**Six-spindle bench drilling machine (gang drill)**

**Who and why**
- A conveyor service company is fitting out its regional workshops, ten machines a year.
- Fitters drill rows of holes in long rails and flat bars one hole at a time. They need the whole row in one cycle, then a quick change to the next pattern.

**Work**
- Six holes per cycle, up to 1,350 mm between the outer two and as close as 190 mm between neighbours.
- The row lies 50 mm from the part's back edge, within 1 mm.
- Parts up to 1,400 mm long and 55 mm thick, drilled through and pressed down at each hole.
- Drills up to 12.7 mm in aluminium and 9.5 mm in mild steel.
- Per spindle: 1,990 N feed thrust, 9 N m when a drill jams, tools up to 0.5 kg.
- Drilling height adjustable by at least 120 mm.
- A new hole pattern set in half an hour with hand tools.

**Place and supply**
- Indoor workshop with chips and oil mist.
- At most 2,400 x 1,400 mm on the floor, doors shut and supply leads aside; 2,300 mm high; 550 kg.
- Part rests 800 to 1,000 mm above the floor.
- 460 V three-phase, 16 A; installed motor power at most 3.5 kW; shop air at 6.9 bar.

**Must fit**
- The company's 12.7 mm drill chucks with Jacobs taper 33 (15.85 to 14.24 mm over 25.4 mm).

**Safety**
- Emergency stop to ISO 13850, removing both spindle power and feed thrust.
- The cycle runs only while the operator holds a control, with both hands free for the part.

**Making**
- The maker is a general machine-building shop.
- Any forming tool must be simple enough to make in-house.
- Two fitters assemble each machine with hand tools and a hoist.

## Design

**1. What one spindle must do**

For 9.5 mm in mild steel I take 2,000 N/mm² cutting force and 0.12 mm feed per turn. Torque is 2,000 x 0.12 x 9.5² / 8 = 2.7 N m, and thrust about 2,000 x 0.12 x 9.5 / 2 = 1.1 kN. For 12.7 mm in aluminium (800 N/mm², 0.15 mm) they are 2.4 N m and 0.8 kN. The structure is sized for the rated 1,990 N: six heads push up with 11.9 kN.

**2. Six separate heads on one beam**

- One gearbox with jointed shafts would need a single motor. Its outer shafts must reach 675 mm sideways; at 30 degrees that takes 1,170 mm of height above chucks that already end 1,067 mm above the floor. With the gearbox on top it breaks the 2,300 mm limit.
- Six self-contained heads slide along a beam instead. Their drive plates meet at 168.3 mm centres, and the outer spindles can stand 1,543 mm apart.

**3. An air cylinder round the spindle**

- Electric feed would put a second motor, a screw and a drive on each head. Shop air is there already, and a cylinder needs none of these.
- A cylinder beside the quill, say 60 mm off, would tilt it with 120 N m. So the quill is itself the piston rod.
- A fixed 19 mm tube keeps air off the turning spindle. With a 63.5 mm bore the thrust is 0.69 x π/4 x (63.5² - 19²) = 1,990 N. A 50 mm bore gives only 1,160 N.
- A bought hydraulic feed control meters the last 75 mm of the 101.6 mm stroke, or 41 mm on head 2, whose ledge is set lower. An adjustable stop on a threaded rod ends the feed.

**4. The motor stays still**

- A motor on the quill would add 11 kg to the moving mass. Instead it hangs behind the beam, 4.6 mm clear of it, and drives a splined sleeve by a toothed belt. The spindle slides in the spline.
- The motor gives 0.56 kW at 1,725 rpm, or 3.1 N m. At 9 N m the spindle's 9.2 mm neck sees 16 x 9,000 / (π x 9.2³) = 59 MPa, low for tempered 42CrMo4, whose shear yield is over 370 MPa.
- Two sealed angular contact bearings in the quill's nose carry the thrust.

**5. Beam and uprights against tilt**

- Thrust acts 57 mm ahead of the beam and twists it. One head at mid-span turns the 152.4 x 31.75 mm steel bar by 145,000 x 1,759 / (4 x 80,000 x 1.41 million) = 0.6 mrad. A 25 mm bar would turn 1.1 mrad.
- With all heads pushed to one end, that upright takes 70 %: 8.35 kN at a 114 mm lever, 955 N m. In solid 50.8 mm bar, with the direct pull, this is 74 MPa at the cross holes for the hold-down arms, the bar's weakest section. Its 16 mm base plate sees more: (955 / 0.116 + 8,350 / 2) x 32.6 x 6 / (70 x 16²) = 135 MPa, where S235 yields at 235 MPa. The weld between them is still to be sized. A 50 mm box with 3 mm walls would bend 2.7 times as far.
- Tapped holes at 25.4 mm pitch give the beam seven heights over 152 mm.

**6. Setting a head by hand**

A 9.5 mm key in the beam's keyway carries the thrust, at 1,990 / (152.4 x 4.75) = 2.7 MPa. Four clamps behind the beam lock the head. Their M8 screws turn from the front, so the fitter never reaches behind the motors.

**7. Holding the part**

- A welded steel stand carries a plywood top. The uprights bolt to steel pads that come up through the plywood, so their bolts squeeze no wood.
- The fence stands 49.45 mm behind the drill line on a phenolic plate. Two toggle clamps and two jack screws hold the plate, so a whole fixture can be changed.
- A sprung foot on each quill lands 10.7 mm ahead of a 117 mm long drill.
- A 10 mm beech strip backs the holes of the first four heads and is renewed when worn.

**8. Stopping, wiring and air**

- A hooded foot switch is the only start and must be held down. This leaves both hands free.
- Either stop button opens a safety relay, which drops the motors' contactors and a dump valve that vents all cylinders.
- The control cabinet hangs on the left upright. A conduit 1,940 mm up leads to a box above and behind the beam, and six slack bundles of cables and air tubes drop from there, long enough for each head's shift.

**Making**

- Stand, uprights and brackets: S235 bar, box section and laser-cut sheet, welded and painted. Sawing, drilling and laser cutting need no special tools at ten machines a year.
- Beam and carriages: bright steel bar, so only holes, keyways and dowel seats need machining.
- Cylinder blocks, nose brackets and depth stops: milled 6061, sixty of each a year.
- Quills: C45, ground and hard-chromed to run in bronze. Spindles: 42CrMo4 with a hobbed spline, whose run-out sets the neck.
- Belt guards: ABS sheet formed hot over an in-house tool, hence 2 degrees of draft and a 16 mm top radius.
- Cabinet and junction box: folded sheet, powder-coated.
- Bought: motors, belts, pulleys, bearings, seals, chucks, feed controls, valves, switchgear, toggle clamps and lifting eyes.

**Assembly and service**

1. Weld and paint the stand and uprights; fit the top and uprights, then the work plate with its clamps, then the beam, hoisted by its lifting eyes.
2. Build each head on the bench: spindle into quill, quill into lower block, then tube, upper block and tie screws.
3. Screw the head to its carriage, hook the upper clamps over the beam, hang the head and add the lower clamps.
4. Fit drive plate, motor, belt and guard.
5. Hang the cabinet and conduit; wire and pipe with slack.
6. Set the heads and drill a trial part.

To change a belt, take off two guard screws, slacken the motor and slide it 4 mm forward. The motor's pulley has no upper flange, so the belt lifts off.

**Check against the brief**

- Six holes, 1,350 mm row, 190 mm spacing: met; 1,543 and 168.3 mm.
- Row 50 mm from the edge within 1 mm: to be tested. With all six at full thrust I estimate that the drills move 1.1 mm forward, away from the fence, plus 0.4 mm of quill play. A fence at 50 mm would then miss the limit by 0.5 mm. Thrust always shifts the drills the same way, so the fence stands nearer by half of that, at 50 - 1.1 / 2 = 49.45 mm, which leaves 1.1 / 2 + 0.4 = 0.95 mm. The 0.05 mm to spare can't cover the fence's own straightness and setting, which calls for a stiffer frame or a closer quill guide. At 600 N a head I expect 0.6 mm. Until both are tested, heavy cuts use fewer heads at a time.
- Parts 1,400 mm long: met; 1,575 mm between end fence and right clamp.
- Parts 55 mm thick, drilled through: met; the foot allows 66 mm at full stroke, where the drills' tips are 7.6 mm below the part. Heads 5 and 6 need a loose board under the part. With a standard 9.5 mm drill, 125 mm long, the feed control acts only 59 mm above the plate, so 55 mm parts on a board then need a 20 mm one and the beam one hole higher. Head 2's feed ledge is set 34 mm lower for thin parts and must be raised for thick ones.
- Pressed down at each hole: met with drills up to about 127 mm long, which takes in a standard 9.5 mm drill. Missed with a standard 12.7 mm drill, which is about 150 mm long and touches the part before the foot does. For it the foot rods' collars must be set 30 mm higher, which lowers the foot. Head 2's ledge must then be raised, and for more than 30 mm of part and loose board the beam set one hole higher, or for more than 55 mm two holes, on a 20 mm board, so that the feed control acts before the drill meets the part. Force to be tested; at first touch a foot's two springs give about 26 N, or 10 N with the collars raised, so stiffer ones are needed.
- 12.7 mm in aluminium: met on torque and thrust, with 2.4 of 3.1 N m and 0.8 of 1.99 kN. 9.5 mm in steel: missed as belted, since 1,725 rpm gives 51 m/min; high-speed steel drills need a slower pulley pair, near 840 rpm. A motor pulley with half the teeth is only 32 mm across, less than the present 48 mm hub that the belt lifts over, so pulleys, belt and the motor's place have to be worked out together.
- 1,990 N and 9 N m: met for strength in beam (at most 11,940 x 1,759 / (4 x 100,200) = 52 MPa, at its middle holes), uprights, keys and spindle neck; the welds at the uprights' bases are still to be sized, and bearings, belt and chuck taper to be tested. With the slower pulleys the motor's 9 N m peak becomes 9 x 1,725 / 840 = 18.5 N m at the spindle. Its neck then sees 121 MPa, still low, but belt and taper must be tested at that torque. Head and work may spread by up to an estimated 4.4 mm at full thrust on all six, which spoils blind-hole depth.
- 0.5 kg tools: missed after a stop, when about 5 kg hangs on seal friction alone; whether that holds is to be tested. Each quill must get a return spring that carries this weight without air; any pull beyond it comes off the thrust. The room under the piston shrinks from 120 to 19 mm over the stroke, so the spring's place, force and life have to be worked out.
- 120 mm height adjustment: met; 127 mm is usable above the work plate, though only 7 mm is then left under the feet. The lowest of the seven positions would press the feet on the plate. Beam and motors alone weigh 135 kg, and the beam with its whole heads about 230 kg, so it hangs on a hoist while it is unbolted. Two M10 lifting eyes in its top edge are rated at 230 kg each; with all heads at one end, one of them gets 0.7 x 162 + 68 / 2 = 147 kg. They stand outside the end heads, so their slings must hang upright from a spreader bar.
- Half-hour change: to be tested.
- Floor and height: met; 2,193 x 1,254 mm with the toggle clamps open, and 2,032 mm high.
- 550 kg: estimated at 400 to 460 kg; to be weighed.
- Part height: met; 886 mm.
- 16 A and 3.5 kW: met in running; motors take 8.4 A and total 3.36 kW. Starting is to be tested. All six together would draw about 6 x 9 = 54 A, so the controller must start them in turn, which peaks near 5 x 1.4 + 9 = 16 A.
- Air at 6.9 bar: rated thrust missed at the drill; the piston gets just 1,990 N, less seal friction, the push of the foot's springs and what the return spring pulls beyond the quill's weight. The bore must grow, by how much is open.
- Chuck taper: met; 15.85 to 14.24 mm over 25.4 mm.
- Emergency stop: circuit provided; ISO 13850 to be validated.
- Held control, hands free: met in function. The trade-off is that hands can come near open drills, so the workplace risk assessment must cover this. The pedal's one ordinary controller input must give way to two monitored safety-rated channels, so that a single fault can't keep the cycle running. Keeping hands out is still missed. A clear screen in front of the drills and round both ends of the row, down to the part, must keep hands out and open the safety relay when lifted; its gap and distance have to be worked out, and so has the way to load and hold narrow bars, which lie wholly behind it. The model below still lacks the screen, the return springs, the slower pulleys, the larger bore, the stiffer foot springs, the pedal's safety-rated channels, the sealed limit switches and the stiffer frame or closer quill guide, all of which must be in it before release.
- Chips and oil mist: wipers, sealed bearings and a gasketed cabinet; to be tested. The basic limit switches on the heads must become sealed ones.
- In-house tooling and two fitters: met; the guard needs only a raised former, and heads are hung without their motors, at no more than 162 / 6 - 11 = 16 kg.

design.py (build123d, millimetres) builds the pieces and their assembly, and ends with product, the parts list, where each made piece names the folder of its shop programs. Its other words: bodies: what moves as one, the first standing still; joins: how the copies of a body hold; joints: a tree, each at 0 in the pose drawn; stops: copies that meet at the end of a range; couples: gears, screws, belts and cables; followers: pushed along until they touch; springs: their two ends; cables: drawn only; order: each copy with the way it comes from, and how far; show: about six seconds of the product at work; yearly: how many are made in a year; spec: the ratings, loads, sizes and flows of such a product; drives: what moves each axis; tools: tool points with their payload. Part 1 of 5:

FILE: design.py
"""Six-spindle gang drill: six air-fed, belt-driven drill units clamped along one beam over a bench."""

import math
from typing import NamedTuple

from build123d import *


# x runs along the beam from its middle, the operator stands at -y, and z = 0 is the floor.
PX, NX, PY, NY, PZ, NZ = (1, 0, 0), (-1, 0, 0), (0, 1, 0), (0, -1, 0), (0, 0, 1), (0, 0, -1)
PITCH = {3: 0.5, 4: 0.7, 5: 0.8, 6: 1.0, 8: 1.25, 10: 1.5, 12: 1.75, 9.73: 0.907}
TAP_DRILL = {3: 2.5, 4: 3.3, 5: 4.2, 6: 5.0, 8: 6.8, 10: 8.5, 12: 10.2, 9.73: 8.8}
CLEAR = {3: 3.4, 4: 4.5, 5: 5.5, 6: 6.6, 8: 9.0, 10: 11.0, 12: 13.5}
G18, G14 = 9.73, 13.16  # pipe threads G1/8 and G1/4
LEAD_IN, EDGE = 0.5, 0.3  # chamfers on bores, seats and shaft ends, and on rings
DRILL_POINT = 140
CLINCH = 0.04  # bite of a bought standoff or nut in its hole

# ---- Stand and bench
BENCH_H = 867  # height above the floor
TOP_L, TOP_T, TOP_FRONT, TOP_BACK, TOP_R = 1940, 25, -600, 162, 12
STAND_TOP = BENCH_H - TOP_T
STAND_FRONT, STAND_BACK = -320, 135
RAIL_W, RAIL_H, END_RAIL_H, RAIL_WALL, RAIL_R = 50, 80, 70, 3, 6
LEG_IN, LEG_W, LEG_D, LEG_T = 482, 95, 445, 3
LEG_Y = (STAND_FRONT + STAND_BACK) / 2
SOLE_W, SOLE_L, SOLE_T, SOLE_Z, SOLE_HOLE = 100, 780, 15, 25, 360  # foot bars under the legs
LEG_PAD_T = 8
LEG_H = STAND_TOP - RAIL_H - LEG_PAD_T - SOLE_Z - SOLE_T
NOSING_X, NOSING_L, NOSING_W, NOSING_H, NOSING_T = 762, 1600, 50, 25, 3
NOSING_SCREWS, NOSING_SCREW_Y = (265, 715, 1075, 1540), 28
NOTCH_X, NOTCH_W, NOTCH_D, NOTCH_R = 1202, 18, 12, 3.5

# ---- Work plate and what stands on it
PLATE_L, PLATE_T, PLATE_FRONT, PLATE_BACK = 1648, 19, -462, 110
PLATE_TOP = BENCH_H + PLATE_T
FENCE_X, FENCE_L, FENCE_Y, FENCE_W, FENCE_H, FENCE_WALL, FENCE_R = -774, 1562, -20.45, 60, 30, 3, 4.5  # 49.45 behind the drills, which full thrust shifts 1.1 forward
STOP_XS, STOP_L, STOP_W, STOP_H = (-728, -353, -172, 12, 373), 56, 50, 25
STOP_SUNK = 1.5  # of its screw, which then has two diameters of thread in the laminate
STRIP_L, STRIP_W, STRIP_T, STRIP_R = 934, 75, 10, 7  # it lies flush in the work plate
STRIP_SCREWS, STRIP_SCREW_Y = (120, 800), FENCE_Y - 13  # by the fence, where no drill comes
END_FENCE_W, END_FENCE_L, END_FENCE_SCREWS = 50, 350, (60, 310)
LOCATOR_XS, LOCATOR_L, LOCATOR_W, LOCATOR_H, LOCATOR_SCREW = (-542, 622), 100, 72, 28, 28
BACK_RAIL_Y, BACK_RAIL_W = 75, 25
SHORT_RAIL_X, SHORT_RAIL_L, SHORT_RAIL_H = -820, 520, 50
GAUGE_X, GAUGE_L, GAUGE_H, GAUGE_Z = -263, 930, 30, 28
GAUGE_END_W, GAUGE_END_H, GAUGE_END_LOW, GAUGE_END_T = 64, 84, 70, 8
ARM_H, ARM_Z, JACK_L = 20, 952, 60
ARM_W, ARM_BOLT, JACK_AHEAD = 50, 13, 16  # the bolts and the jack screw are measured from the arm's middle
JACK_PAD_D, JACK_PAD_H, JACK_PAD_FLOOR = 20, 8, 4
ARM_LEFT, ARM_RIGHT = (78, 42), (130, 97)  # length, and the jack screw's distance from the upright
TOGGLE_X, TOGGLE_YS, TOGGLE_REACH, TOGGLE_PIVOT, TOGGLE_OPEN = 913, (-240, -150), 98, (22, 80), 60
TOGGLE_GRIP = (-17, 150)
TOGGLE_SCREWS = [(x, y) for x in (-20, 20) for y in (-17, 17)]
TEE_NUT_D, TEE_NUT_L, TEE_FLANGE, TEE_FLANGE_T = 7.5, 10.5, 19, 1.5  # M6, let into the bench top from below
STATION_X, STATION_Y, STATION_SQ, STATION_H, STATION_SCREW = -869, -392, 73, 76, 22
RISER_L, RISER_W, RISER_H = 84, 100, 25
PEDAL_Y = -560  # the foot switch stands where the operator sees all six drills

# ---- Gantry
BEAM_L, BEAM_H, BEAM_Z = 1810, 152.4, BENCH_H + 403
BEAM_T, BEAM_BACK = 31.75, 19  # thick enough that a head's full thrust tilts it by less than 1 mm a metre
BEAM_FRONT = BEAM_BACK - BEAM_T
EYE_X, EYE_Y = 890, 0  # the lifting eyes stand beyond the reach of the heads' clamps, and clear of the uprights
KEY_SQ, KEYWAY_W, KEYWAY_D = 9.5, 9.6, 5
UP_SQ, UP_L = 50.8, 652  # solid bar
UP_X, UP_Y = (BEAM_L - UP_SQ) / 2, BEAM_BACK + UP_SQ / 2
UP_BASE_W, UP_BASE_L, UP_BASE_T, UP_BOLT_Y = 70, 160, 16, 58
UP_PAD_L, UP_PAD_T, UP_PAD_GAP, UP_WINDOW_R = 150, 25.4, 3, 6.5  # each base is bolted to a steel pad that stands just proud of the plywood
UP_Z = STAND_TOP + UP_PAD_T + UP_BASE_T
UP_TOP = UP_Z + UP_L
ROW_PITCH, ROW = 25.4, range(-6, 5)  # the holes that set the beam's height
BEAM_BOLTS = (-2 * ROW_PITCH, 0, 2 * ROW_PITCH)
TOP_BOLT_Y = -280
TOP_SLEEVE, SLEEVE_PLAY = (9, 14, END_RAIL_H - RAIL_WALL), 0.2  # keeps a bolt from crushing the end rail: bore, outside and length
SOCKET_HOLE = 16  # lets an M6 nut and its socket into a light box section
POST_SQ, POST_L, LIGHT_WALL, LIGHT_R = 35, 310, 2, 3
HANGER_SQ, HANGER_BACK = 25, 580
HANGER_X = -UP_X - POST_SQ / 2 + HANGER_SQ / 2
HANGER_ZS = (1412, UP_TOP + POST_L + HANGER_SQ / 2)
HANGER_YS = (150, 540)
STAY_SQ, STAY_FOOT, STAY_Z, STAY_END = 30, 1400, 1885, -130

# ---- Cabinet, conduit and junction box
SHEET_T = 1.5
CAB_X, CAB_Y, CAB_Z, CAB_D, CAB_H, CAB_LIP = HANGER_X - HANGER_SQ / 2, 92, 1138, 190, 730, 22
CAB_W = 508
CAB_MID = (CAB_X, CAB_Y + CAB_W / 2, CAB_Z + CAB_H / 2)
SEAL_W, SEAL_T, SEAL_FREE, DOOR_D = 15, 4, 6, 22  # the foam gasket's width, and its thickness as squeezed and as sold
DOOR_INSET, DOOR_OPEN = 3, 120  # the door's rim lands well within the gasket
DOOR_W, DOOR_H = CAB_W - 2 * DOOR_INSET, CAB_H - 2 * DOOR_INSET
HINGE_ZS, HINGE_SCREWS, HINGE_PITCH, HINGE_PIN = (-230, 230), (-15, 11), 36, 4.5  # screws from the pin, and the pin from the wall
CLINCH_NUT_HOLE = 5.4  # for the M4 clinch nuts of the hinges
LATCH_X, LATCH_ZS, LATCH_D, LATCH_REACH, LATCH_TURN = 205, (-300, 300), 22, 40, 90
DOOR_CLIP, WALL_CLIP, CLIP_BORE, CLIP_H = (-195, 60), (-240, 146), 22.2, 16  # clips that hold the door's wires on both sides of its hinge
SIDE_X, SIDE_SEAL_ZS, SIDE_GLAND_ZS = -966, (1708, 1660, 1612, 1564), (1516, 1468)
CONTROLS = {"stop": (340, 1635), "isolator": (170, 1350), "lamp": (130, 1729), "reset": (260, 1270)}  # y and z
SELECTORS = [(180 + 62 * k, 1450) for k in range(6)]
PANEL_W, PANEL_H, PANEL_T, PANEL_GAP, PANEL_TOP_Z = 440, 620, 2.5, 10, 1785
PANEL_SPACER_D, PANEL_SPACER_HOLE = 14, 9  # its spacers are clinched into it
EARTH_Y, DOOR_EARTH, BOX_EARTH, TOOTHED_T, LUG_T, LUG_L = 346, (-120, -210), (-125, -100), 0.7, 1, 22  # earth screws and their lugs
DIN_L, DIN_ZS, DIN_SCREW = 360, (1700, 1520, 1300), 172
BOX_X, BOX_Y, BOX_Z, BOX_W, BOX_H, BOX_D, BOX_LIP = -41, 170, 1886, 305, 292, 102, 18
BOX_SCREW, BOX_BOLT_XS = (102, 138), (-60, 110)
GLAND_PITCH, SMALL_GLAND, LARGE_GLAND, GLAND_PLAY = 46, 20, 25, 0.4
FLOOR_INLETS = {"mains": -125, "dump valve": -85, "pedal": -5}  # glands in the cabinet's floor
GLAND_XS = [(k - 2.5) * GLAND_PITCH for k in range(6)]
CONDUIT_D, CONDUIT_WALL, CONDUIT_Z = 56, 1.5, 1940
CONDUIT_THREAD = 60
CONDUIT_Y = BOX_Y + BOX_D / 2
ELBOW_X, ELBOW_REACH, CONNECTOR_L, CONNECTOR_SEAT = -993, 205, 42, 12
CONDUIT_X = ELBOW_X + ELBOW_REACH + CONNECTOR_SEAT
CONDUIT_L = BOX_X - BOX_W / 2 - CONNECTOR_SEAT - CONDUIT_X
STAY_Y = BOX_Y + BOX_D + STAY_SQ / 2
BOARD_L, BOARD_W, BOARD_T, BOARD_Z, BOARD_GAP, STANDOFF_D = 170, 64, 1.6, 75, 8, 4.2
BOARD_POSTS = [(79, -26), (24, -12), (44, 26)]  # on each side
BOARD_PITCH, BOARD_ROW, BOARD_ENTRY = 24, 24, 28.6  # terminals: pitch, line of their pins, and the face that the wires enter
TIE_XS, TUBES_OFF, TUBES_R = (-730, -499, -299), (-34, -30), 15  # the air tubes lie along the conduit, under cable ties
MAINS_PLUG, HOSE_PLUG = (-530, 640), (-470, 600)

# ---- Air set
AIR_Z = 1755
BANK_X, BANK_Z, BANK_W, BANK_D, BANK_PITCH, BANK_SCREW = -952, 1323, 66, 34, 23.5, 60
BANK_ZS = [(k - 2.5) * BANK_PITCH for k in range(6)]
BANK_PORTS = (-20, 10)
DUMP_Y, DUMP_Z, DUMP_SCREW = 420, 1500, 22  # the dump valve on the cabinet's back

# ---- Drill unit; its origin is on the spindle's axis, at the top of the upper block
HEAD_XS = (-746, -449, -212, 118, 470, 770)
DRILLED = 4  # the first four heads carry drills
STROKE = 101.6
DATUM, CARRIAGE_T = 44.45, 12.7  # spindle to mounting face
HEAD_Y, HEAD_Z = BEAM_FRONT - CARRIAGE_T - DATUM, BEAM_Z + 143
KEY_Z = BEAM_Z - HEAD_Z
CARRIAGE_W, CARRIAGE_H, CARRIAGE_TOP, KEY_SCREW_X = 152.4, 305, -18, 70
CLAMP_XS, CLAMP_Z, CLAMP_W = (-62, 69), 87, 16  # a straight key reaches their screws from the front, past the home switch, the feed control and the nose bracket
CLAMP_TOE, CLAMP_HEEL, CLAMP_BACK, CLAMP_GAP, CLAMP_PLAY = -22, (14, 21), 12.7, 1, 0.5  # toe and heel are measured from the screw
BLOCK_W, BLOCK_H, LOWER_FRONT, TUBE_FREE = 76.2, 50.8, 57.15, 133.4
LOWER_TOP = -BLOCK_H - TUBE_FREE
LOWER_FOOT = LOWER_TOP - BLOCK_H
MOUNT_X, MOUNT_Z, MOUNT_SPAN = 19, -28.5, 177.8
MOUNT_SUNK, DOWEL_D, DOWEL_SLOT = 8.7, 6, 3  # the upper dowel has this much room along the unit, for the cylinder's length
TIE = 29.5
TIES = [(x, y) for x in (-TIE, TIE) for y in (-TIE, TIE)]
TIE_SUNK = 9
TUBE_OD, BORE, TUBE_SEAT, TUBE_PLAY = 70, 63.5, 3, 0.1
TUBE_L = TUBE_FREE + 2 * TUBE_SEAT
TUBE_LEAD, INNER_LEAD, QUILL_LEAD = (65.2, 2.4), (17.8, 2.3), (43, 2.5)  # cones of 15 to 20 degrees that start clear of the O-rings: diameter and length
FACE_RING, FACE_CORD, FACE_GROOVE_W, FACE_GROOVE_D = 65, 1.5, 2, 1.15
UPPER_PORT, LOWER_PORT, AIRWAY = (-11, -40), (-16, -10.5), 4  # x, and z below each block's top
INNER_D, INNER_ID, INNER_TOP, INNER_L = 19, 16, -36.5, 136  # fixed tube that keeps the air off the spindle, even with the piston bottomed
BUSH_OD, BUSH_ID, BUSH_TOP, BUSH_LIP, LIP_D, POCKET_D = 54, 44.5, 14, 3, 46, 60
BUSH_L = BLOCK_H - BUSH_TOP - BUSH_LIP
ROD_RING, ROD_CORD, WIPER_D, WIPER_H = 44, 2.5, 50.5, 4
ROD_GROOVE_D, ROD_GROOVE_Z, ROD_GROOVE_W = 48.5, 6, 3.3  # low in the bush, whose bearing length then lies in the oiled air
QUILL_D, QUILL_NOSE = 44.39, -270  # leaves 0.04 in the bush once that is pressed in and the quill is chromed
HOME_GAP = 0.5  # at home the nose bracket stays this far below the lower block
NOSE_TOP = LOWER_FOOT - HOME_GAP
NOSE_D, NOSE_L = 41, NOSE_TOP - QUILL_NOSE  # its shoulder takes the thrust that the nose bracket holds back
PISTON_D, PISTON_TOP, PISTON_H = 63.1, -52, 26
HOME_BOSS_D, HOME_BOSS_H = 36, TUBE_SEAT - BLOCK_H - PISTON_TOP  # on the crown: it ends the return stroke on the upper block, and leaves the airway open
QUILL_L = PISTON_TOP - QUILL_NOSE  # up to the crown
QUILL_END = QUILL_L + HOME_BOSS_H
PISTON_GROOVE, BAND_GROOVE, INNER_GROOVE = (57.7, 17, 4.4), (60.32, 2.5, 10), (23.1, 5, 3.3)  # diameter, depth below the crown, width; the band lies as far from the bush as it can
PISTON_BORE, QUILL_BORE, NUT_ROOM, NUT_ROOM_L, CROWN_T = 19.4, 24, 30, 80, 18
NOSE_BEARING, NOSE_SPAN, RING_NUT_H, RING_THREAD = (17, 35, 10), 40, 8, 37  # two sealed 7003 bearings, greased for life
SEAT_L = RING_NUT_H + 2 * NOSE_BEARING[2] + NOSE_SPAN
RING_PIN, RING_BORE = 14.5, 22.6
COLLAR_D, COLLAR_L, JOURNAL_L, LOCK_L = 22, 11, 58.5, 13.5
TAPER = (15.85, 14.24, 25.4)  # Jacobs taper 33
SPINDLE_Z = QUILL_NOSE + RING_NUT_H  # the spindle's shoulder, under the lower bearing
SPINDLE_TOP = 88
SPLINE_D, SPLINE_M, SPLINE_N, SPLINE_ANGLE, SPLINE_PLAY, SPLINE_L = 14, 1, 12, 25, 0.05, 125
NECK_D, NECK_L = 9.2, 16  # run-out for the hob
SLEEVE_BEARING, SLEEVE_SPAN = (30, 42, 7), 16  # two 6806 bearings
SLEEVE_SEAT = 2 * SLEEVE_BEARING[2] + SLEEVE_SPAN
SLEEVE_COLLAR, SLEEVE_ROOM, SLEEVE_TOP, SLEEVE_BORE, SLEEVE_PILOT, SLEEVE_SPLINE = (34, 3), (37, 34.5), 48, 15, 11, 30
SLEEVE_KEY = (8, 7, 32, 4, 28.5)  # DIN 6885: width, height, length, depth in the shaft, height of its middle
NOSE_T, NOSE_LEFT, NOSE_BACK, NOSE_EAR, NOSE_RIGHT, SLIT = 15.9, -55, 36, 16, 76, 2
NOSE_Z = NOSE_TOP - NOSE_T
NOSE_OUTLINE = [(-38, -LOWER_FRONT), (38, -LOWER_FRONT), (58, -32), (58, -NOSE_EAR), (NOSE_RIGHT, -NOSE_EAR), (NOSE_RIGHT, NOSE_EAR), (30, NOSE_EAR), (22, NOSE_BACK), (NOSE_LEFT, NOSE_BACK), (NOSE_LEFT, -40)]
NOSE_R = 4.5
PINCH_X, PINCH_SEAT, EAR_SCREW_X = -33, -20, 70
DEPTH_Y, DEPTH_D, DEPTH_TOP, DEPTH_STUD, DEPTH_SLOT = -47, 10, -57, 26, (2, 2)
DEPTH_THREAD = DEPTH_TOP - LOWER_TOP + 2  # the stop can be set anywhere in the stroke
STOP_PLAY = 0.3  # of the depth stop on the front tie screws, which guide it
DEPTH_STOP_W, DEPTH_STOP_D, DEPTH_STOP_T, TRIP_EAR_T, TRIP_EAR_W, TRIP_EAR_OUT = 77, 19, 12.7, 5, 11, 6
SWITCH_L, SWITCH_W, SWITCH_H, SWITCH_PITCH, SWITCH_HOLE_Z = 49.2, 17.5, 24, 25.4, 10.5
PLUNGER_H, PLUNGER_PRESS, SWITCH_PLATE = 12.4, 1, (49, 17, 1.5)
FRONT_SWITCH, SIDE_SWITCH = (20.5, -190), (8, -220)  # middle along the face, height of the plunger's face
TRIP_X, TRIP_Y = FRONT_SWITCH[0] + SWITCH_PITCH / 2, -LOWER_FRONT - SWITCH_W / 2
HOME_X, HOME_Y = -BLOCK_W / 2 - SWITCH_W / 2, SIDE_SWITCH[0] + SWITCH_PITCH / 2
HYDRO_X, HYDRO_D, HYDRO_TOP, HYDRO_NOSE, HYDRO_TIP, HYDRO_STROKE = 52, 25.4, -20, -288, -368, 76
FEED_STOP_X, FEED_STOP_W, FEED_STOP_T, FEED_STOP_L, FEED_STOP_PITCH, FEED_SCREW_Z = 49, 32, 25, 147, 17, -293
LEDGE_Z, LEDGE_L, LEDGE_T = -395, 52, 8
LEDGE_DROPS = (0, 2 * FEED_STOP_PITCH, 0, 0, 0, 0)
FOOT_X, FOOT_Y, FOOT_Z, FOOT_L, FOOT_W, FOOT_T, FOOT_LOBE, FOOT_HOLE = 47, -24, -431, 112, 24, 12.7, 17, 22
FOOT_ROD_D, FOOT_ROD_TOP, FOOT_ROD_IN, FOOT_THREAD, FOOT_BUSH = 5.94, -175, 11, 20, 10
FOOT_BUSH_BORE, FOOT_BUSH_L, FOOT_BUSH_HEAD = 6, 40, (12, 14)  # so long that the rods don't cock in them; its head lies under the bracket
FOOT_BUSH_Z = NOSE_Z - FOOT_BUSH_HEAD[1]
COLLAR = (12, 8)  # DIN 705: outside and width
SPRING_OD, SPRING_WIRE, SPRING_COILS, SPRING_FREE = 9.5, 1, 62, 210
SPRING_L = FOOT_BUSH_Z - FOOT_Z - 5.2
CHUCK_TOP, CHUCK_D, CHUCK_SLEEVE, CHUCK_L = -275, 52, 46, 71
FOOT_TRAVEL = CHUCK_TOP - CHUCK_L - FOOT_Z  # up to the chuck's nose; in work the depth stop ends the feed before that
DRILL_D, DRILL_L, DRILL_TIP = 8, 117, -433
DRIVE_T, FRONT_R, REAR_R, DRIVE_L, DRIVE_HOLE = 6.35, 76.2, 84.15, 179.4, 38
GUARD_H, GUARD_T, GUARD_R, GUARD_DRAFT = 88.9, 2.5, 16, 2
GUARD_POST, GUARD_GAP = (52, 62), 0.3  # it stands on two posts, its rim just clear of the plate
STIFFENER_L, STIFFENER_W, STIFFENER_T = 150, 36, 9.5
BELT_PITCH, BELT_TEETH, BELT_W, BELT_Z, PULLEY_TEETH, PULLEY_Z = 5, 110, 20, 13, 40, 10.5
MOTOR_Y = (BELT_TEETH - PULLEY_TEETH) * BELT_PITCH / 2
PITCH_R = PULLEY_TEETH * BELT_PITCH / (2 * math.pi)
PULLEY_HUB, PULLEY_H, PULLEY_SCREW_Z = 48, 37, 30
MOTOR_D, MOTOR_L, COWL_D, COWL_L = 163, 267, 168, 46
MOTOR_BOLT, MOTOR_PILOT, MOTOR_SHAFT, MOTOR_KEY = 52.8, (114.3, 3.2), 15.875, 4.76  # NEMA 56C face
MOTOR_THREAD, MOTOR_SHAFT_L, MOTOR_GAP = 9.525, 52.4, 8  # 3/8-16 UNC; spacers keep the pilot clear of the plate, and the head's tubes pass in that gap
MOTOR_SLIDE, BOLT_SLOT, SHAFT_SLOT = (-4, 1.5), 10.5, 54  # forward to slacken the belt, which then lifts off the motor's pulley, and back to tighten it
MOTOR_WASHER = (10.5, 18, 1.6)  # DIN 433
MOTOR_BOLTS = [(x, y) for x in (-MOTOR_BOLT, MOTOR_BOLT) for y in (-MOTOR_BOLT, MOTOR_BOLT)]
MOTOR_BOX_Y, MOTOR_BOX_Z = 104, -45
MOTOR_RPM, MOTOR_NM, MOTOR_PEAK, BAR = 1725, 3.1, 9, 6.9
THRUST = round(BAR / 10 * math.pi / 4 * (BORE**2 - INNER_D**2))


# ---- Features that many pieces share


class Holes(NamedTuple):
    """Like holes, drilled from the points `at` in the direction `along`. kind: drill, tap, ream, flat (a counterbore) or sink (90 degrees)."""

    kind: str
    d: float
    depth: float
    along: tuple
    at: list
    through: bool = False

    @property
    def pilot(self):
        """Diameter and full depth of the drilled hole."""
        if self.kind == "tap":
            return TAP_DRILL[self.d], self.depth + (0 if self.through else 2 * PITCH[self.d])
        if self.kind == "ream":
            return round(self.d - 0.2, 1), self.depth + (0 if self.through else 1)
        return self.d, self.depth


def revolved(outline):
    """The solid that an outline of (diameter, z) sweeps about z."""
    return Solid.revolve(Face(Wire.make_polygon([(d / 2, 0, z) for d, z in outline])), 360, Axis.Z)


def hole_outline(h):
    if h.kind == "sink":
        return [(0, 0), (h.d, 0), (0, h.d / 2)]
    pilot, deep = h.pilot
    mouth = [(0, 0), (h.d + 0.6, 0), (h.d, 0.3)] if h.kind in ("tap", "ream") else [(0, 0), (h.d, 0)]
    if h.through or h.kind == "flat":
        return [*mouth, (h.d, h.depth), (0, h.depth)]
    step = [(pilot, h.depth), (pilot, deep)] if pilot != h.d else []
    return [*mouth, (h.d, h.depth), *step, (0, deep + pilot / 2 / math.tan(math.radians(DRILL_POINT / 2)))]


def facing(at, along):
    """A place at `at` whose z points along `along`."""
    return Plane(origin=at, z_dir=along).location


def drill(*sets):
    for h in sets:
        with Locations(*[facing(p, h.along) for p in h.at]):
            add(revolved(hole_outline(h)), mode=Mode.SUBTRACT)


def countersunk(size, depth, along, at, sunk=0):
    """Through holes for ISO 10642 screws, whose heads lie `sunk` below the face."""
    return [Holes("drill", CLEAR[size], depth, along, at, True), Holes("sink", 2.24 * size + 2 * sunk, 0, along, at)]


def block(x0, x1, y0, y1, z0, z1, mode=Mode.ADD):
    with Locations((x0, y0, z0)):
        Box(x1 - x0, y1 - y0, z1 - z0, align=Align.MIN, mode=mode)


def barrel(d, length, at=(0, 0, 0), along=PZ, mode=Mode.ADD):
    with Locations(facing(at, along)):
        Cylinder(d / 2, length, align=(Align.CENTER, Align.CENTER, Align.MIN), mode=mode)


def prism(across_flats, length, at=(0, 0, 0), along=PZ, mode=Mode.ADD):
    """A hexagon."""
    with BuildSketch(Plane(origin=at, z_dir=along), mode=Mode.PRIVATE) as hexagon:
        RegularPolygon(across_flats / 2, 6, major_radius=False)
    extrude(hexagon.sketch, amount=length, dir=along, mode=mode)


def turn(outline, at=(0, 0, 0), along=PZ, mode=Mode.ADD):
    with Locations(facing(at, along)):
        add(revolved(outline), mode=mode)


def groove(d, other, z0, z1):
    """A turned groove between two diameters."""
    turn([(d, z0), (other, z0), (other, z1), (d, z1)], mode=Mode.SUBTRACT)


def ring_outline(inside, outside, length, edge=EDGE):
    return [(inside + 2 * edge, 0), (outside - 2 * edge, 0), (outside, edge), (outside, length - edge), (outside - 2 * edge, length), (inside + 2 * edge, length), (inside, length - edge), (inside, edge)]


def ring(inside, outside, length):
    with BuildPart() as part:
        turn(ring_outline(inside, outside, length))
    return part.part


class Stock(NamedTuple):
    """A length of bar or box section along z from 0; w lies along x. Without a wall it is solid."""

    w: float
    h: float
    length: float
    wall: float = 0
    r: float = 0


def sawn(stock, holes=(), mitres=()):
    """The length of stock with its holes; each mitre is a point on the axis and the way that the cut faces."""
    over = max(stock.w, stock.h) if mitres else 0
    with BuildPart() as part:
        with BuildSketch(Plane.XY.offset(-over)):
            if stock.wall:
                RectangleRounded(stock.w, stock.h, stock.r)
                RectangleRounded(stock.w - 2 * stock.wall, stock.h - 2 * stock.wall, stock.r - stock.wall, mode=Mode.SUBTRACT)
            else:
                Rectangle(stock.w, stock.h)
        extrude(amount=stock.length + 2 * over)
        for z, way in mitres:
            split(bisect_by=Plane(origin=(0, 0, z), z_dir=way), keep=Keep.BOTTOM)
        drill(*holes)
    return part.part


def sleeve(inside, outside, length):
    with BuildPart() as part:
        barrel(outside, length)
        barrel(inside, length, mode=Mode.SUBTRACT)
    return part.part


def plate(w, h, t, holes=(), r=0):
    """A rectangle about the origin, on z = 0."""
    with BuildPart() as part:
        with BuildSketch():
            RectangleRounded(w, h, r) if r else Rectangle(w, h)
        extrude(amount=t)
        drill(*holes)
    return part.part


def cut_holes(d, t, spots):
    """Plain holes through a sheet that lies on z = 0."""
    return Holes("drill", d, t, NZ, [(x, y, t) for x, y in spots], True)


def fold(path, t, plane, width):
    """A strip of sheet whose outside follows `path` (turning left) in the plane, bent at an inner radius of t."""
    pts = [Vector(*p) for p in path]
    left = [(b - a).normalized().rotate(Axis.Z, 90) * t for a, b in zip(pts, pts[1:])]
    inner = [pts[0] + left[0], *(p + u + v for p, u, v in zip(pts[1:], left, left[1:])), pts[-1] + left[-1]]
    with BuildSketch(plane, mode=Mode.PRIVATE) as section:
        Polygon(*pts, *inner[::-1], align=None)
        for corners, radius in ((inner[1:-1], t), (pts[1:-1], 2 * t)):
            fillet([v for v in section.vertices() if any((Vector(v) - c).length < 0.01 for c in corners)], radius)
    extrude(section.sketch, amount=width / 2, both=True)


# ---- Stand and bench

LONG_RAIL = Stock(RAIL_W, RAIL_H, 2 * UP_X - RAIL_W, RAIL_WALL, RAIL_R)
END_RAIL = Stock(RAIL_W, END_RAIL_H, STAND_BACK - STAND_FRONT, RAIL_WALL, RAIL_R)
UP_BOLTS = [(x, UP_Y + y) for x in (-UP_X, UP_X) for y in (-UP_BOLT_Y, UP_BOLT_Y)]
TOP_BOLTS = [(x, TOP_BOLT_Y) for x in (-UP_X, UP_X)]
END_RAIL_HOLES = [
    Holes("drill", CLEAR[8], END_RAIL_H, NY, [(0, END_RAIL_H / 2, STAND_BACK - TOP_BOLT_Y)], True),
    Holes("drill", TOP_SLEEVE[1] + SLEEVE_PLAY, RAIL_WALL, PY, [(0, -END_RAIL_H / 2, STAND_BACK - TOP_BOLT_Y)], True),
]
UP_PAD = Stock(RAIL_W, UP_PAD_T, UP_PAD_L)
UP_PAD_HOLES = [Holes("tap", 12, UP_PAD_T, NY, [(0, UP_PAD_T / 2, UP_PAD_L / 2 + y) for y in (-UP_BOLT_Y, UP_BOLT_Y)], True)]
LEG_PAD = Stock(RAIL_W, LEG_PAD_T, LEG_W)
SOLE = Stock(SOLE_W, SOLE_T, SOLE_L)
SOLE_HOLES = [Holes("tap", 12, SOLE_T, NY, [(0, SOLE_T / 2, SOLE_L / 2 + y) for y in (-SOLE_HOLE, SOLE_HOLE)], True)]
LEG_PATH = [(-LEG_D / 2, LEG_W - LEG_T), (-LEG_D / 2, 0), (LEG_D / 2, 0), (LEG_D / 2, LEG_W - LEG_T)]


def make_long_rail():
    return sawn(LONG_RAIL)


def make_end_rail():
    return sawn(END_RAIL, END_RAIL_HOLES)


def make_upright_pad():
    return sawn(UP_PAD, UP_PAD_HOLES)


def make_leg_pad():
    return sawn(LEG_PAD)


def make_top_sleeve():
    return sleeve(*TOP_SLEEVE)


def make_sole():
    return sawn(SOLE, SOLE_HOLES)


def make_leg_shell():
    with BuildPart() as shell:
        fold(LEG_PATH, LEG_T, Plane.XZ, LEG_H)
    return shell.part


def make_leg_side():
    return plate(LEG_D, LEG_H, LEG_T)


TOGGLES = [Location((-TOGGLE_X, TOGGLE_YS[0], BENCH_H), (0, 0, 180)), Location((TOGGLE_X, TOGGLE_YS[1], BENCH_H))]
TOGGLE_SPOTS = [(t.position.X + x, t.position.Y + y) for t in TOGGLES for x, y in TOGGLE_SCREWS]
LOCATOR_Y = PLATE_FRONT - LOCATOR_W / 2
LOCATOR_SPOTS = [(x + dx, LOCATOR_Y) for x in LOCATOR_XS for dx in (-LOCATOR_SCREW, LOCATOR_SCREW)]
STATION_SPOTS = [(STATION_X, STATION_Y + y) for y in (-STATION_SCREW, STATION_SCREW)]
NOSING_SPOTS = [(NOSING_X - x, TOP_FRONT - NOSING_T + NOSING_SCREW_Y) for x in NOSING_SCREWS]
TOP_HOLES = [
    *countersunk(8, TOP_T, NZ, [(x, y, TOP_T) for x, y in TOP_BOLTS]),
    cut_holes(CLEAR[5], TOP_T, LOCATOR_SPOTS + STATION_SPOTS),
    Holes("drill", 3, 19, NZ, [(x, y, TOP_T) for x, y in NOSING_SPOTS]),
    cut_holes(TEE_NUT_D, TOP_T, TOGGLE_SPOTS),
    Holes("sink", 10, 0, PZ, [(x, y, 0) for x, y in LOCATOR_SPOTS]),
]
TEE_RECESSES = Holes("flat", TEE_FLANGE + 1, TEE_FLANGE_T, PZ, [(x, y, 0) for x, y in TOGGLE_SPOTS])


def pad_windows():
    """Where the uprights' pads come up through the bench top."""
    with BuildSketch(mode=Mode.PRIVATE) as windows:
        with Locations((-UP_X, UP_Y), (UP_X, UP_Y)):
            RectangleRounded(RAIL_W + 2 * UP_PAD_GAP, UP_PAD_L + 2 * UP_PAD_GAP, UP_WINDOW_R)
    return windows.sketch


def make_bench_top():
    with BuildPart() as top:
        with BuildSketch():
            with Locations((0, (TOP_FRONT + TOP_BACK) / 2)):
                RectangleRounded(TOP_L, TOP_BACK - TOP_FRONT, TOP_R)
        extrude(amount=TOP_T)
        extrude(pad_windows(), amount=TOP_T, mode=Mode.SUBTRACT)
        drill(*TOP_HOLES, TEE_RECESSES)
    return top.part


NOSING_HOLES = [
    Holes("drill", 4.2, NOSING_T, PZ, [(x, NOSING_SCREW_Y, 0) for x in NOSING_SCREWS], True),
    Holes("sink", 8, 0, PZ, [(x, NOSING_SCREW_Y, 0) for x in NOSING_SCREWS]),
]


def make_nosing():
    """Angle on the bench's front edge; its corner is the x axis, and z points down from its top face."""
    with BuildPart() as nosing:
        block(0, NOSING_L, 0, NOSING_W, 0, NOSING_T)
        block(0, NOSING_L, 0, NOSING_T, 0, NOSING_H)
        with BuildSketch():
            with Locations((NOTCH_X, 0)):
                RectangleRounded(NOTCH_W, 2 * NOTCH_D, NOTCH_R)
        extrude(amount=NOTCH_D, mode=Mode.SUBTRACT)
        drill(*NOSING_HOLES)
    return nosing.part


# ---- Work plate and what stands on it

FENCE_MID = FENCE_Y + FENCE_W / 2
STRIP_MID = (FENCE_X + STRIP_L / 2, FENCE_Y - STRIP_W / 2)
END_FENCE_X = (END_FENCE_W - PLATE_L) / 2
STRIP_SPOTS = [(FENCE_X + x, STRIP_SCREW_Y) for x in STRIP_SCREWS]
END_SPOTS = [(END_FENCE_X, PLATE_FRONT + y) for y in END_FENCE_SCREWS]
END_BLOCK_SPOT = (END_FENCE_X, FENCE_Y + 20)
PLATE_HOLES = [
    Holes("tap", 8, PLATE_T, NZ, [(x, FENCE_MID, PLATE_T) for x in STOP_XS], True),
    Holes("tap", 6, PLATE_T, NZ, [(x, y, PLATE_T) for x, y in [*END_SPOTS, END_BLOCK_SPOT]], True),
    Holes("tap", 4, PLATE_T - STRIP_T, NZ, [(x, y, PLATE_T - STRIP_T) for x, y in STRIP_SPOTS], True),
]
STRIP_PLAY = 0.5


def make_work_plate():
    with BuildPart() as work:
        block(-PLATE_L / 2, PLATE_L / 2, PLATE_FRONT, PLATE_BACK, 0, PLATE_T)
        with BuildSketch(Plane.XY.offset(PLATE_T)):
            with Locations(STRIP_MID):
                RectangleRounded(STRIP_L, STRIP_W, STRIP_R)
        extrude(amount=-STRIP_T, mode=Mode.SUBTRACT)
        drill(*PLATE_HOLES)
    return work.part


STRIP_HOLES = [
    cut_holes(DRILL_D + 0.2, STRIP_T, [(x - STRIP_MID[0], HEAD_Y - STRIP_MID[1]) for x in HEAD_XS[:DRILLED]]),  # as close round the drills as they would cut them, so that the strip backs each hole's edge
    *countersunk(4, STRIP_T, NZ, [(x - STRIP_MID[0], y - STRIP_MID[1], STRIP_T) for x, y in STRIP_SPOTS]),
]


def make_backing_strip():
    return plate(STRIP_L - STRIP_PLAY, STRIP_W - STRIP_PLAY, STRIP_T, STRIP_HOLES, STRIP_R)


FENCE = Stock(FENCE_W, FENCE_H, FENCE_L, FENCE_WALL, FENCE_R)
FENCE_HOLES = [Holes("drill", CLEAR[8], FENCE_H, NY, [(0, FENCE_H / 2, x - FENCE_X) for x in STOP_XS], True)]
STOP_BLOCK = Stock(STOP_W, STOP_H, STOP_L)
STOP_HOLES = countersunk(8, STOP_H, NY, [(0, STOP_H / 2, STOP_L / 2)], STOP_SUNK)
END_FENCE_HOLES = countersunk(6, PLATE_T, NZ, [(0, y - END_FENCE_L / 2, PLATE_T) for y in END_FENCE_SCREWS])
END_BLOCK = Stock(FENCE_W, FENCE_H, END_FENCE_W - 1)
END_BLOCK_HOLES = countersunk(6, FENCE_H, NY, [(END_BLOCK_SPOT[1] - FENCE_MID, FENCE_H / 2, END_BLOCK.length / 2)])
LOCATOR = Stock(LOCATOR_W, LOCATOR_H, LOCATOR_L)
LOCATOR_HOLES = [Holes("drill", 3.5, 22, PY, [(0, -LOCATOR_H / 2, LOCATOR_L / 2 + x) for x in (-LOCATOR_SCREW, LOCATOR_SCREW)])]
RISER = Stock(RISER_L, RISER_H, RISER_W)
RISER_HOLES = [Holes("drill", CLEAR[5], RISER_H, NY, [(0, RISER_H / 2, RISER_W / 2 + y) for y in (-STATION_SCREW, STATION_SCREW)], True)]
SHORT_RAIL = Stock(BACK_RAIL_W, SHORT_RAIL_H, SHORT_RAIL_L, LIGHT_WALL, LIGHT_R)
GAUGE_BAR = Stock(BACK_RAIL_W, GAUGE_H, GAUGE_L)


def make_fence():
    return sawn(FENCE, FENCE_HOLES)


def make_stop_block():
    return sawn(STOP_BLOCK, STOP_HOLES)


def make_end_fence():
    return plate(END_FENCE_W, END_FENCE_L, PLATE_T, END_FENCE_HOLES)


def make_end_block():
    return sawn(END_BLOCK, END_BLOCK_HOLES)


def make_locating_block():
    return sawn(LOCATOR, LOCATOR_HOLES)


def make_riser():
    return sawn(RISER, RISER_HOLES)


def make_back_rail():
    return sawn(SHORT_RAIL)


def make_gauge_bar():
    return sawn(GAUGE_BAR)


def make_gauge_end():
    with BuildPart() as end:
        with BuildSketch() as outline:
            Polygon((-GAUGE_END_W / 2, 0), (GAUGE_END_W / 2, 0), (GAUGE_END_W / 2, GAUGE_END_H), (-GAUGE_END_W / 2, GAUGE_END_LOW), align=None)
            fillet(outline.vertices(), 2)
        extrude(amount=GAUGE_END_T)
    return end.part


SHORT_ARM, LONG_ARM = Stock(ARM_W, ARM_H, ARM_LEFT[0]), Stock(ARM_W, ARM_H, ARM_RIGHT[0])
ARM_BOLTS = Holes("tap", 10, 22, PZ, [(x, 0, 0) for x in (-ARM_BOLT, ARM_BOLT)])
SHORT_ARM_HOLES = [ARM_BOLTS, Holes("tap", 8, ARM_H, NY, [(-JACK_AHEAD, ARM_H / 2, ARM_LEFT[1])], True)]
LONG_ARM_HOLES = [ARM_BOLTS, Holes("tap", 8, ARM_H, NY, [(JACK_AHEAD, ARM_H / 2, ARM_RIGHT[1])], True)]


def make_short_arm():
    return sawn(SHORT_ARM, SHORT_ARM_HOLES)


def make_long_arm():
    return sawn(LONG_ARM, LONG_ARM_HOLES)


# ---- Gantry


def nut_holes(side, zs):
    """M6 screws come in by the wall at -x of a box section, and their nuts by the other."""
    return [Holes("drill", CLEAR[6], side, PX, [(-side / 2, 0, z) for z in zs], True), Holes("drill", SOCKET_HOLE, LIGHT_WALL, NX, [(side / 2, 0, z) for z in zs], True)]


UPRIGHT = Stock(UP_SQ, UP_SQ, UP_L)
UPRIGHT_HOLES = [
    Holes("tap", 10, 25, PY, [(0, -UP_SQ / 2, BEAM_Z - UP_Z + k * ROW_PITCH) for k in ROW]),
    Holes("drill", CLEAR[10], UP_SQ, PX, [(-UP_SQ / 2, y, ARM_Z - UP_Z) for y in (-ARM_BOLT, ARM_BOLT)], True),
]
UP_BASE = Stock(UP_BASE_W, UP_BASE_T, UP_BASE_L)
UP_BASE_HOLES = [Holes("drill", CLEAR[12], UP_BASE_T, NY, [(0, UP_BASE_T / 2, UP_BASE_L / 2 + y) for y in (-UP_BOLT_Y, UP_BOLT_Y)], True)]
BEAM_HOLES = [
    cut_holes(10.5, BEAM_T, [(x, y) for x in (-UP_X, 0, UP_X) for y in BEAM_BOLTS]),  # the middle ones for a third upright
    Holes("tap", 10, 18, NY, [(x, BEAM_H / 2, BEAM_BACK - EYE_Y) for x in (-EYE_X, EYE_X)]),
]
POST = Stock(POST_SQ, POST_SQ, POST_L, LIGHT_WALL, LIGHT_R)
POST_HOLES = [Holes("drill", 13.5, POST_SQ, PX, [(-POST_SQ / 2, 0, AIR_Z - UP_TOP)], True)]
UPPER_HANGER = Stock(HANGER_SQ, HANGER_SQ, HANGER_BACK - UP_Y + POST_SQ / 2, LIGHT_WALL, LIGHT_R)
LOWER_HANGER = Stock(HANGER_SQ, HANGER_SQ, HANGER_BACK - UP_Y - UP_SQ / 2, LIGHT_WALL, LIGHT_R)
LOWER_HANGER_HOLES = nut_holes(HANGER_SQ, [HANGER_BACK - y for y in HANGER_YS])
UPPER_HANGER_HOLES = nut_holes(HANGER_SQ, [HANGER_BACK - y for y in (*HANGER_YS, EARTH_Y)])
STAY_POST_Y = UP_Y + (UP_SQ + STAY_SQ) / 2
STAY_POST, STAY_LINK, STAY_ARM = (Stock(STAY_SQ, STAY_SQ, n, LIGHT_WALL, LIGHT_R) for n in (STAY_Z - STAY_FOOT, STAY_Y - STAY_POST_Y, UP_X - STAY_END))
STAY_HOLES = nut_holes(STAY_SQ, [BOX_X + x - STAY_END for x in BOX_BOLT_XS])


def make_upright():
    return sawn(UPRIGHT, UPRIGHT_HOLES)


def make_upright_base():
    return sawn(UP_BASE, UP_BASE_HOLES)


def make_beam():
    """Bright bar with the keyway in its front face, which is up here."""
    with BuildPart() as beam:
        block(-BEAM_L / 2, BEAM_L / 2, -BEAM_H / 2, BEAM_H / 2, 0, BEAM_T)
        block(-BEAM_L / 2, BEAM_L / 2, -KEYWAY_W / 2, KEYWAY_W / 2, BEAM_T - KEYWAY_D, BEAM_T, Mode.SUBTRACT)
        drill(*BEAM_HOLES)
    return beam.part


def make_post():
    return sawn(POST, POST_HOLES)


def make_upper_hanger():
    return sawn(UPPER_HANGER, UPPER_HANGER_HOLES)


def make_lower_hanger():
    return sawn(LOWER_HANGER, LOWER_HANGER_HOLES)


def make_stay_post():
    return sawn(STAY_POST, mitres=[(0, NZ), (STAY_POST.length, (0, 1, 1))])


def make_stay_link():
    return sawn(STAY_LINK, mitres=[(0, (-1, 0, -1)), (STAY_LINK.length, (0, -1, 1))])


def make_stay_arm():
    return sawn(STAY_ARM, STAY_HOLES, [(0, NZ), (STAY_ARM.length, (-1, 0, 1))])


# ---- Cabinet: its back lies on z = 0, x runs toward the operator and y up


def on_cabinet(y, z):
    """A place on the machine as x and y of the cabinet's back."""
    return CAB_MID[1] - y, z - CAB_MID[2]


CAB_SIDE_H = CAB_H - 2 * SHEET_T
CAB_PATH = [(CAB_LIP - CAB_W / 2, CAB_D), (-CAB_W / 2, CAB_D), (-CAB_W / 2, 0), (CAB_W / 2, 0), (CAB_W / 2, CAB_D), (CAB_W / 2 - CAB_LIP, CAB_D)]
HINGE_MID = CAB_D + SEAL_T / 2
PANEL_SPOTS = [on_cabinet(y, z) for z in (HANGER_ZS[0], PANEL_TOP_Z) for y in HANGER_YS]
HANGER_SPOTS = [on_cabinet(y, HANGER_ZS[1]) for y in HANGER_YS]
CAB_EARTH = on_cabinet(EARTH_Y, HANGER_ZS[1])  # one screw bonds the cabinet and, through its hanger, the frame
HINGE_YS = [z + dz for z in HINGE_ZS for dz in (-HINGE_PITCH / 2, HINGE_PITCH / 2)]
SHEET_PILOT = 3.2  # for 4.2 mm tapping screws


def on_cabinet_side(d, spots):
    return Holes("drill", d, SHEET_T, NX, [(CAB_W / 2, z - CAB_MID[2], CAB_X - x) for x, z in spots], True)


CABINET_HOLES = [
    cut_holes(CLEAR[6], SHEET_T, [*PANEL_SPOTS, *HANGER_SPOTS, CAB_EARTH]),
    cut_holes(CLEAR[5], SHEET_T, [on_cabinet(DUMP_Y, DUMP_Z + z) for z in (-DUMP_SCREW, DUMP_SCREW)]),
    on_cabinet_side(SMALL_GLAND + GLAND_PLAY, [(SIDE_X, z) for z in (*SIDE_SEAL_ZS, SIDE_GLAND_ZS[0])]),
    on_cabinet_side(LARGE_GLAND + GLAND_PLAY, [(SIDE_X, SIDE_GLAND_ZS[1])]),
    on_cabinet_side(CLEAR[5], [(BANK_X, BANK_Z + z) for z in (-BANK_SCREW, BANK_SCREW)]),
    Holes("drill", CLINCH_NUT_HOLE, SHEET_T, PX, [(-CAB_W / 2, y, HINGE_MID + HINGE_SCREWS[0]) for y in HINGE_YS], True),
]


def make_cabinet():
    with BuildPart() as cabinet:
        fold(CAB_PATH, SHEET_T, Plane.XZ, CAB_SIDE_H)
        drill(*CABINET_HOLES)
    return cabinet.part


RELIEF = 2 * SHEET_T + 0.5  # a flange stops this far from a corner
END_LIP_L = CAB_W - 2 * CAB_LIP - 1
ROOF_HOLES = [cut_holes(CONDUIT_THREAD + 0.6, SHEET_T, [(CONDUIT_Y - CAB_MID[1], ELBOW_X - CAB_X + CAB_D / 2)])]
FLOOR_HOLES = [cut_holes((LARGE_GLAND if lead == "mains" else SMALL_GLAND) + GLAND_PLAY, SHEET_T, [(x, 0)]) for lead, x in FLOOR_INLETS.items()]


def end_outline():
    """Roof or floor without its lip, which stands at -y between two relief cuts."""
    with BuildSketch(mode=Mode.PRIVATE) as outline:
        RectangleRounded(CAB_W, CAB_D, 2 * SHEET_T)
        with Locations((0, -CAB_D / 2)):
            Rectangle(END_LIP_L + 2 * SHEET_T, 2 * RELIEF, mode=Mode.SUBTRACT)
    return outline.sketch


def cabinet_end(holes):
    """Its lip carries the gasket across between the lips of the sides."""
    with BuildPart() as end:
        extrude(end_outline(), amount=SHEET_T)
        fold([(-CAB_D / 2, CAB_LIP), (-CAB_D / 2, 0), (0, 0)], SHEET_T, Plane.YZ, END_LIP_L)
        drill(*holes)
    return end.part


def make_cabinet_roof():
    return cabinet_end(ROOF_HOLES)


def make_cabinet_floor():
    return cabinet_end(FLOOR_HOLES)


def pan(w, h, deep, lip=0):
    """A tray on z = 0 with four flanges; the two at the ends of y may have a lip. Seam sealer closes its corners and is left off here"""
    block(RELIEF - w / 2, w / 2 - RELIEF, RELIEF - h / 2, h / 2 - RELIEF, 0, SHEET_T)
    fold([(-w / 2, deep), (-w / 2, 0), (w / 2, 0), (w / 2, deep)], SHEET_T, Plane.XZ, h - 2 * RELIEF)
    ends = [(-h / 2, deep), (-h / 2, 0), (h / 2, 0), (h / 2, deep)]
    fold([(lip - h / 2, deep), *ends, (h / 2 - lip, deep)] if lip else ends, SHEET_T, Plane.YZ, w - 2 * RELIEF)

DOOR_SPOTS = [on_cabinet(*p) for p in [*CONTROLS.values(), *SELECTORS]]
DOOR_HOLES = [  # the door lies on its face, so its x runs the other way
    cut_holes(22.3, SHEET_T, [(-x, y) for x, y in DOOR_SPOTS] + [(-LATCH_X, y) for y in LATCH_ZS]),
    cut_holes(CLEAR[6], SHEET_T, [(-DOOR_EARTH[0], DOOR_EARTH[1])]),
    Holes("drill", CLINCH_NUT_HOLE, SHEET_T, NX, [(DOOR_W / 2, y, DOOR_D + SEAL_T / 2 - HINGE_SCREWS[1]) for y in HINGE_YS], True),
]


def make_door():
    with BuildPart() as door:
        pan(DOOR_W, DOOR_H, DOOR_D)
        drill(*DOOR_HOLES)
    return door.part


DIN_SPOTS = [(x, z - CAB_MID[2]) for z in DIN_ZS for x in (-DIN_SCREW, DIN_SCREW)]
PANEL_HOLES = [cut_holes(PANEL_SPACER_HOLE, PANEL_T, PANEL_SPOTS), cut_holes(CLEAR[5], PANEL_T, DIN_SPOTS)]


def make_panel():
    return plate(PANEL_W, PANEL_H, PANEL_T, PANEL_HOLES, 4)


# ---- Junction box: its back lies on z = 0, x runs along the beam and y up

LID_SPOTS = [(x, y) for x in (-BOX_SCREW[0], BOX_SCREW[0]) for y in (-BOX_SCREW[1], BOX_SCREW[1])]
BOX_BOLTS = [(x, STAY_Z - BOX_Z) for x in BOX_BOLT_XS]
BOARD_SPOTS = [(side * x, y) for side in (-1, 1) for x, y in BOARD_POSTS]
BOX_HOLES = [
    cut_holes(CLEAR[6], SHEET_T, [*BOX_BOLTS, BOX_EARTH]),
    cut_holes(STANDOFF_D, SHEET_T, [(x, y + BOARD_Z) for x, y in BOARD_SPOTS]),
    Holes("drill", LARGE_GLAND + GLAND_PLAY, SHEET_T, PY, [(x, -BOX_H / 2, BOX_D / 2) for x in GLAND_XS], True),
    Holes("drill", CONDUIT_THREAD + 0.6, SHEET_T, PX, [(-BOX_W / 2, CONDUIT_Z - BOX_Z, BOX_D / 2)], True),
    Holes("drill", SHEET_PILOT, SHEET_T, NZ, [(x, y, BOX_D) for x, y in LID_SPOTS], True),
]


def make_junction_box():
    with BuildPart() as box:
        pan(BOX_W, BOX_H, BOX_D, BOX_LIP)
        drill(*BOX_HOLES)
    return box.part


def make_box_lid():
    return plate(BOX_W, BOX_H, SHEET_T, [cut_holes(CLEAR[4], SHEET_T, LID_SPOTS)], 2)


def make_conduit():
    return sleeve(CONDUIT_D - 2 * CONDUIT_WALL, CONDUIT_D, CONDUIT_L)


def make_switch_board():
    """Gathers the twelve limit switches, and shows each by a lamp"""
    return plate(BOARD_L, BOARD_W, BOARD_T, [cut_holes(3.2, BOARD_T, BOARD_SPOTS)])


# ---- Carriage

MOUNTS = [(x, z) for z in (MOUNT_Z, MOUNT_Z - MOUNT_SPAN) for x in (-MOUNT_X, MOUNT_X)]
DOWELS = [(0, z) for z in (MOUNT_Z, MOUNT_Z - MOUNT_SPAN)]
CLAMP_BOLTS = [(x, KEY_Z + z) for z in (CLAMP_Z, -CLAMP_Z) for x in CLAMP_XS]
FEED_SCREWS = [(FEED_STOP_X, FEED_SCREW_Z - k * FEED_STOP_PITCH) for k in (0, 1)]
KEY_SCREWS = [(x, KEY_Z) for x in (-KEY_SCREW_X, KEY_SCREW_X)]
KEY_SUNK, KEY_SCREW_SUNK = KEY_SQ / 2, 4.4
CLAMP_BOLT_HOLES = Holes("drill", CLEAR[8], CARRIAGE_T, NY, [(x, CARRIAGE_T, z) for x, z in CLAMP_BOLTS], True)
CARRIAGE_HOLES = [
    Holes("drill", CLEAR[8], CARRIAGE_T, NY, [(x, CARRIAGE_T, z) for x, z in MOUNTS + FEED_SCREWS], True),
    Holes("flat", 15, MOUNT_SUNK, NY, [(x, CARRIAGE_T, z) for x, z in MOUNTS]),
    Holes("ream", DOWEL_D, CARRIAGE_T, NY, [(x, CARRIAGE_T, z) for x, z in DOWELS[1:]], True),
    Holes("drill", CLEAR[4], CARRIAGE_T - KEY_SUNK, PY, [(x, 0, z) for x, z in KEY_SCREWS], True),
    Holes("flat", 8, KEY_SCREW_SUNK, PY, [(x, 0, z) for x, z in KEY_SCREWS]),
]


def dowel_slot():
    with BuildSketch(Plane.XZ, mode=Mode.PRIVATE) as slot:
        with Locations(DOWELS[0]):
            SlotCenterToCenter(DOWEL_SLOT, DOWEL_D + 0.03, rotation=90)
    return slot.sketch


def make_carriage():
    """Its front, y = 0, carries the drill unit: the lower dowel places that, and the upper one squares it. The key in its back runs in the beam."""
    with BuildPart() as carriage:
        block(-CARRIAGE_W / 2, CARRIAGE_W / 2, 0, CARRIAGE_T, CARRIAGE_TOP - CARRIAGE_H, CARRIAGE_TOP)
        block(-CARRIAGE_W / 2, CARRIAGE_W / 2, CARRIAGE_T - KEY_SUNK, CARRIAGE_T, KEY_Z - KEY_SQ / 2, KEY_Z + KEY_SQ / 2, Mode.SUBTRACT)
        extrude(dowel_slot(), amount=CARRIAGE_T, dir=PY, mode=Mode.SUBTRACT)
        drill(CLAMP_BOLT_HOLES, *CARRIAGE_HOLES)
    return carriage.part
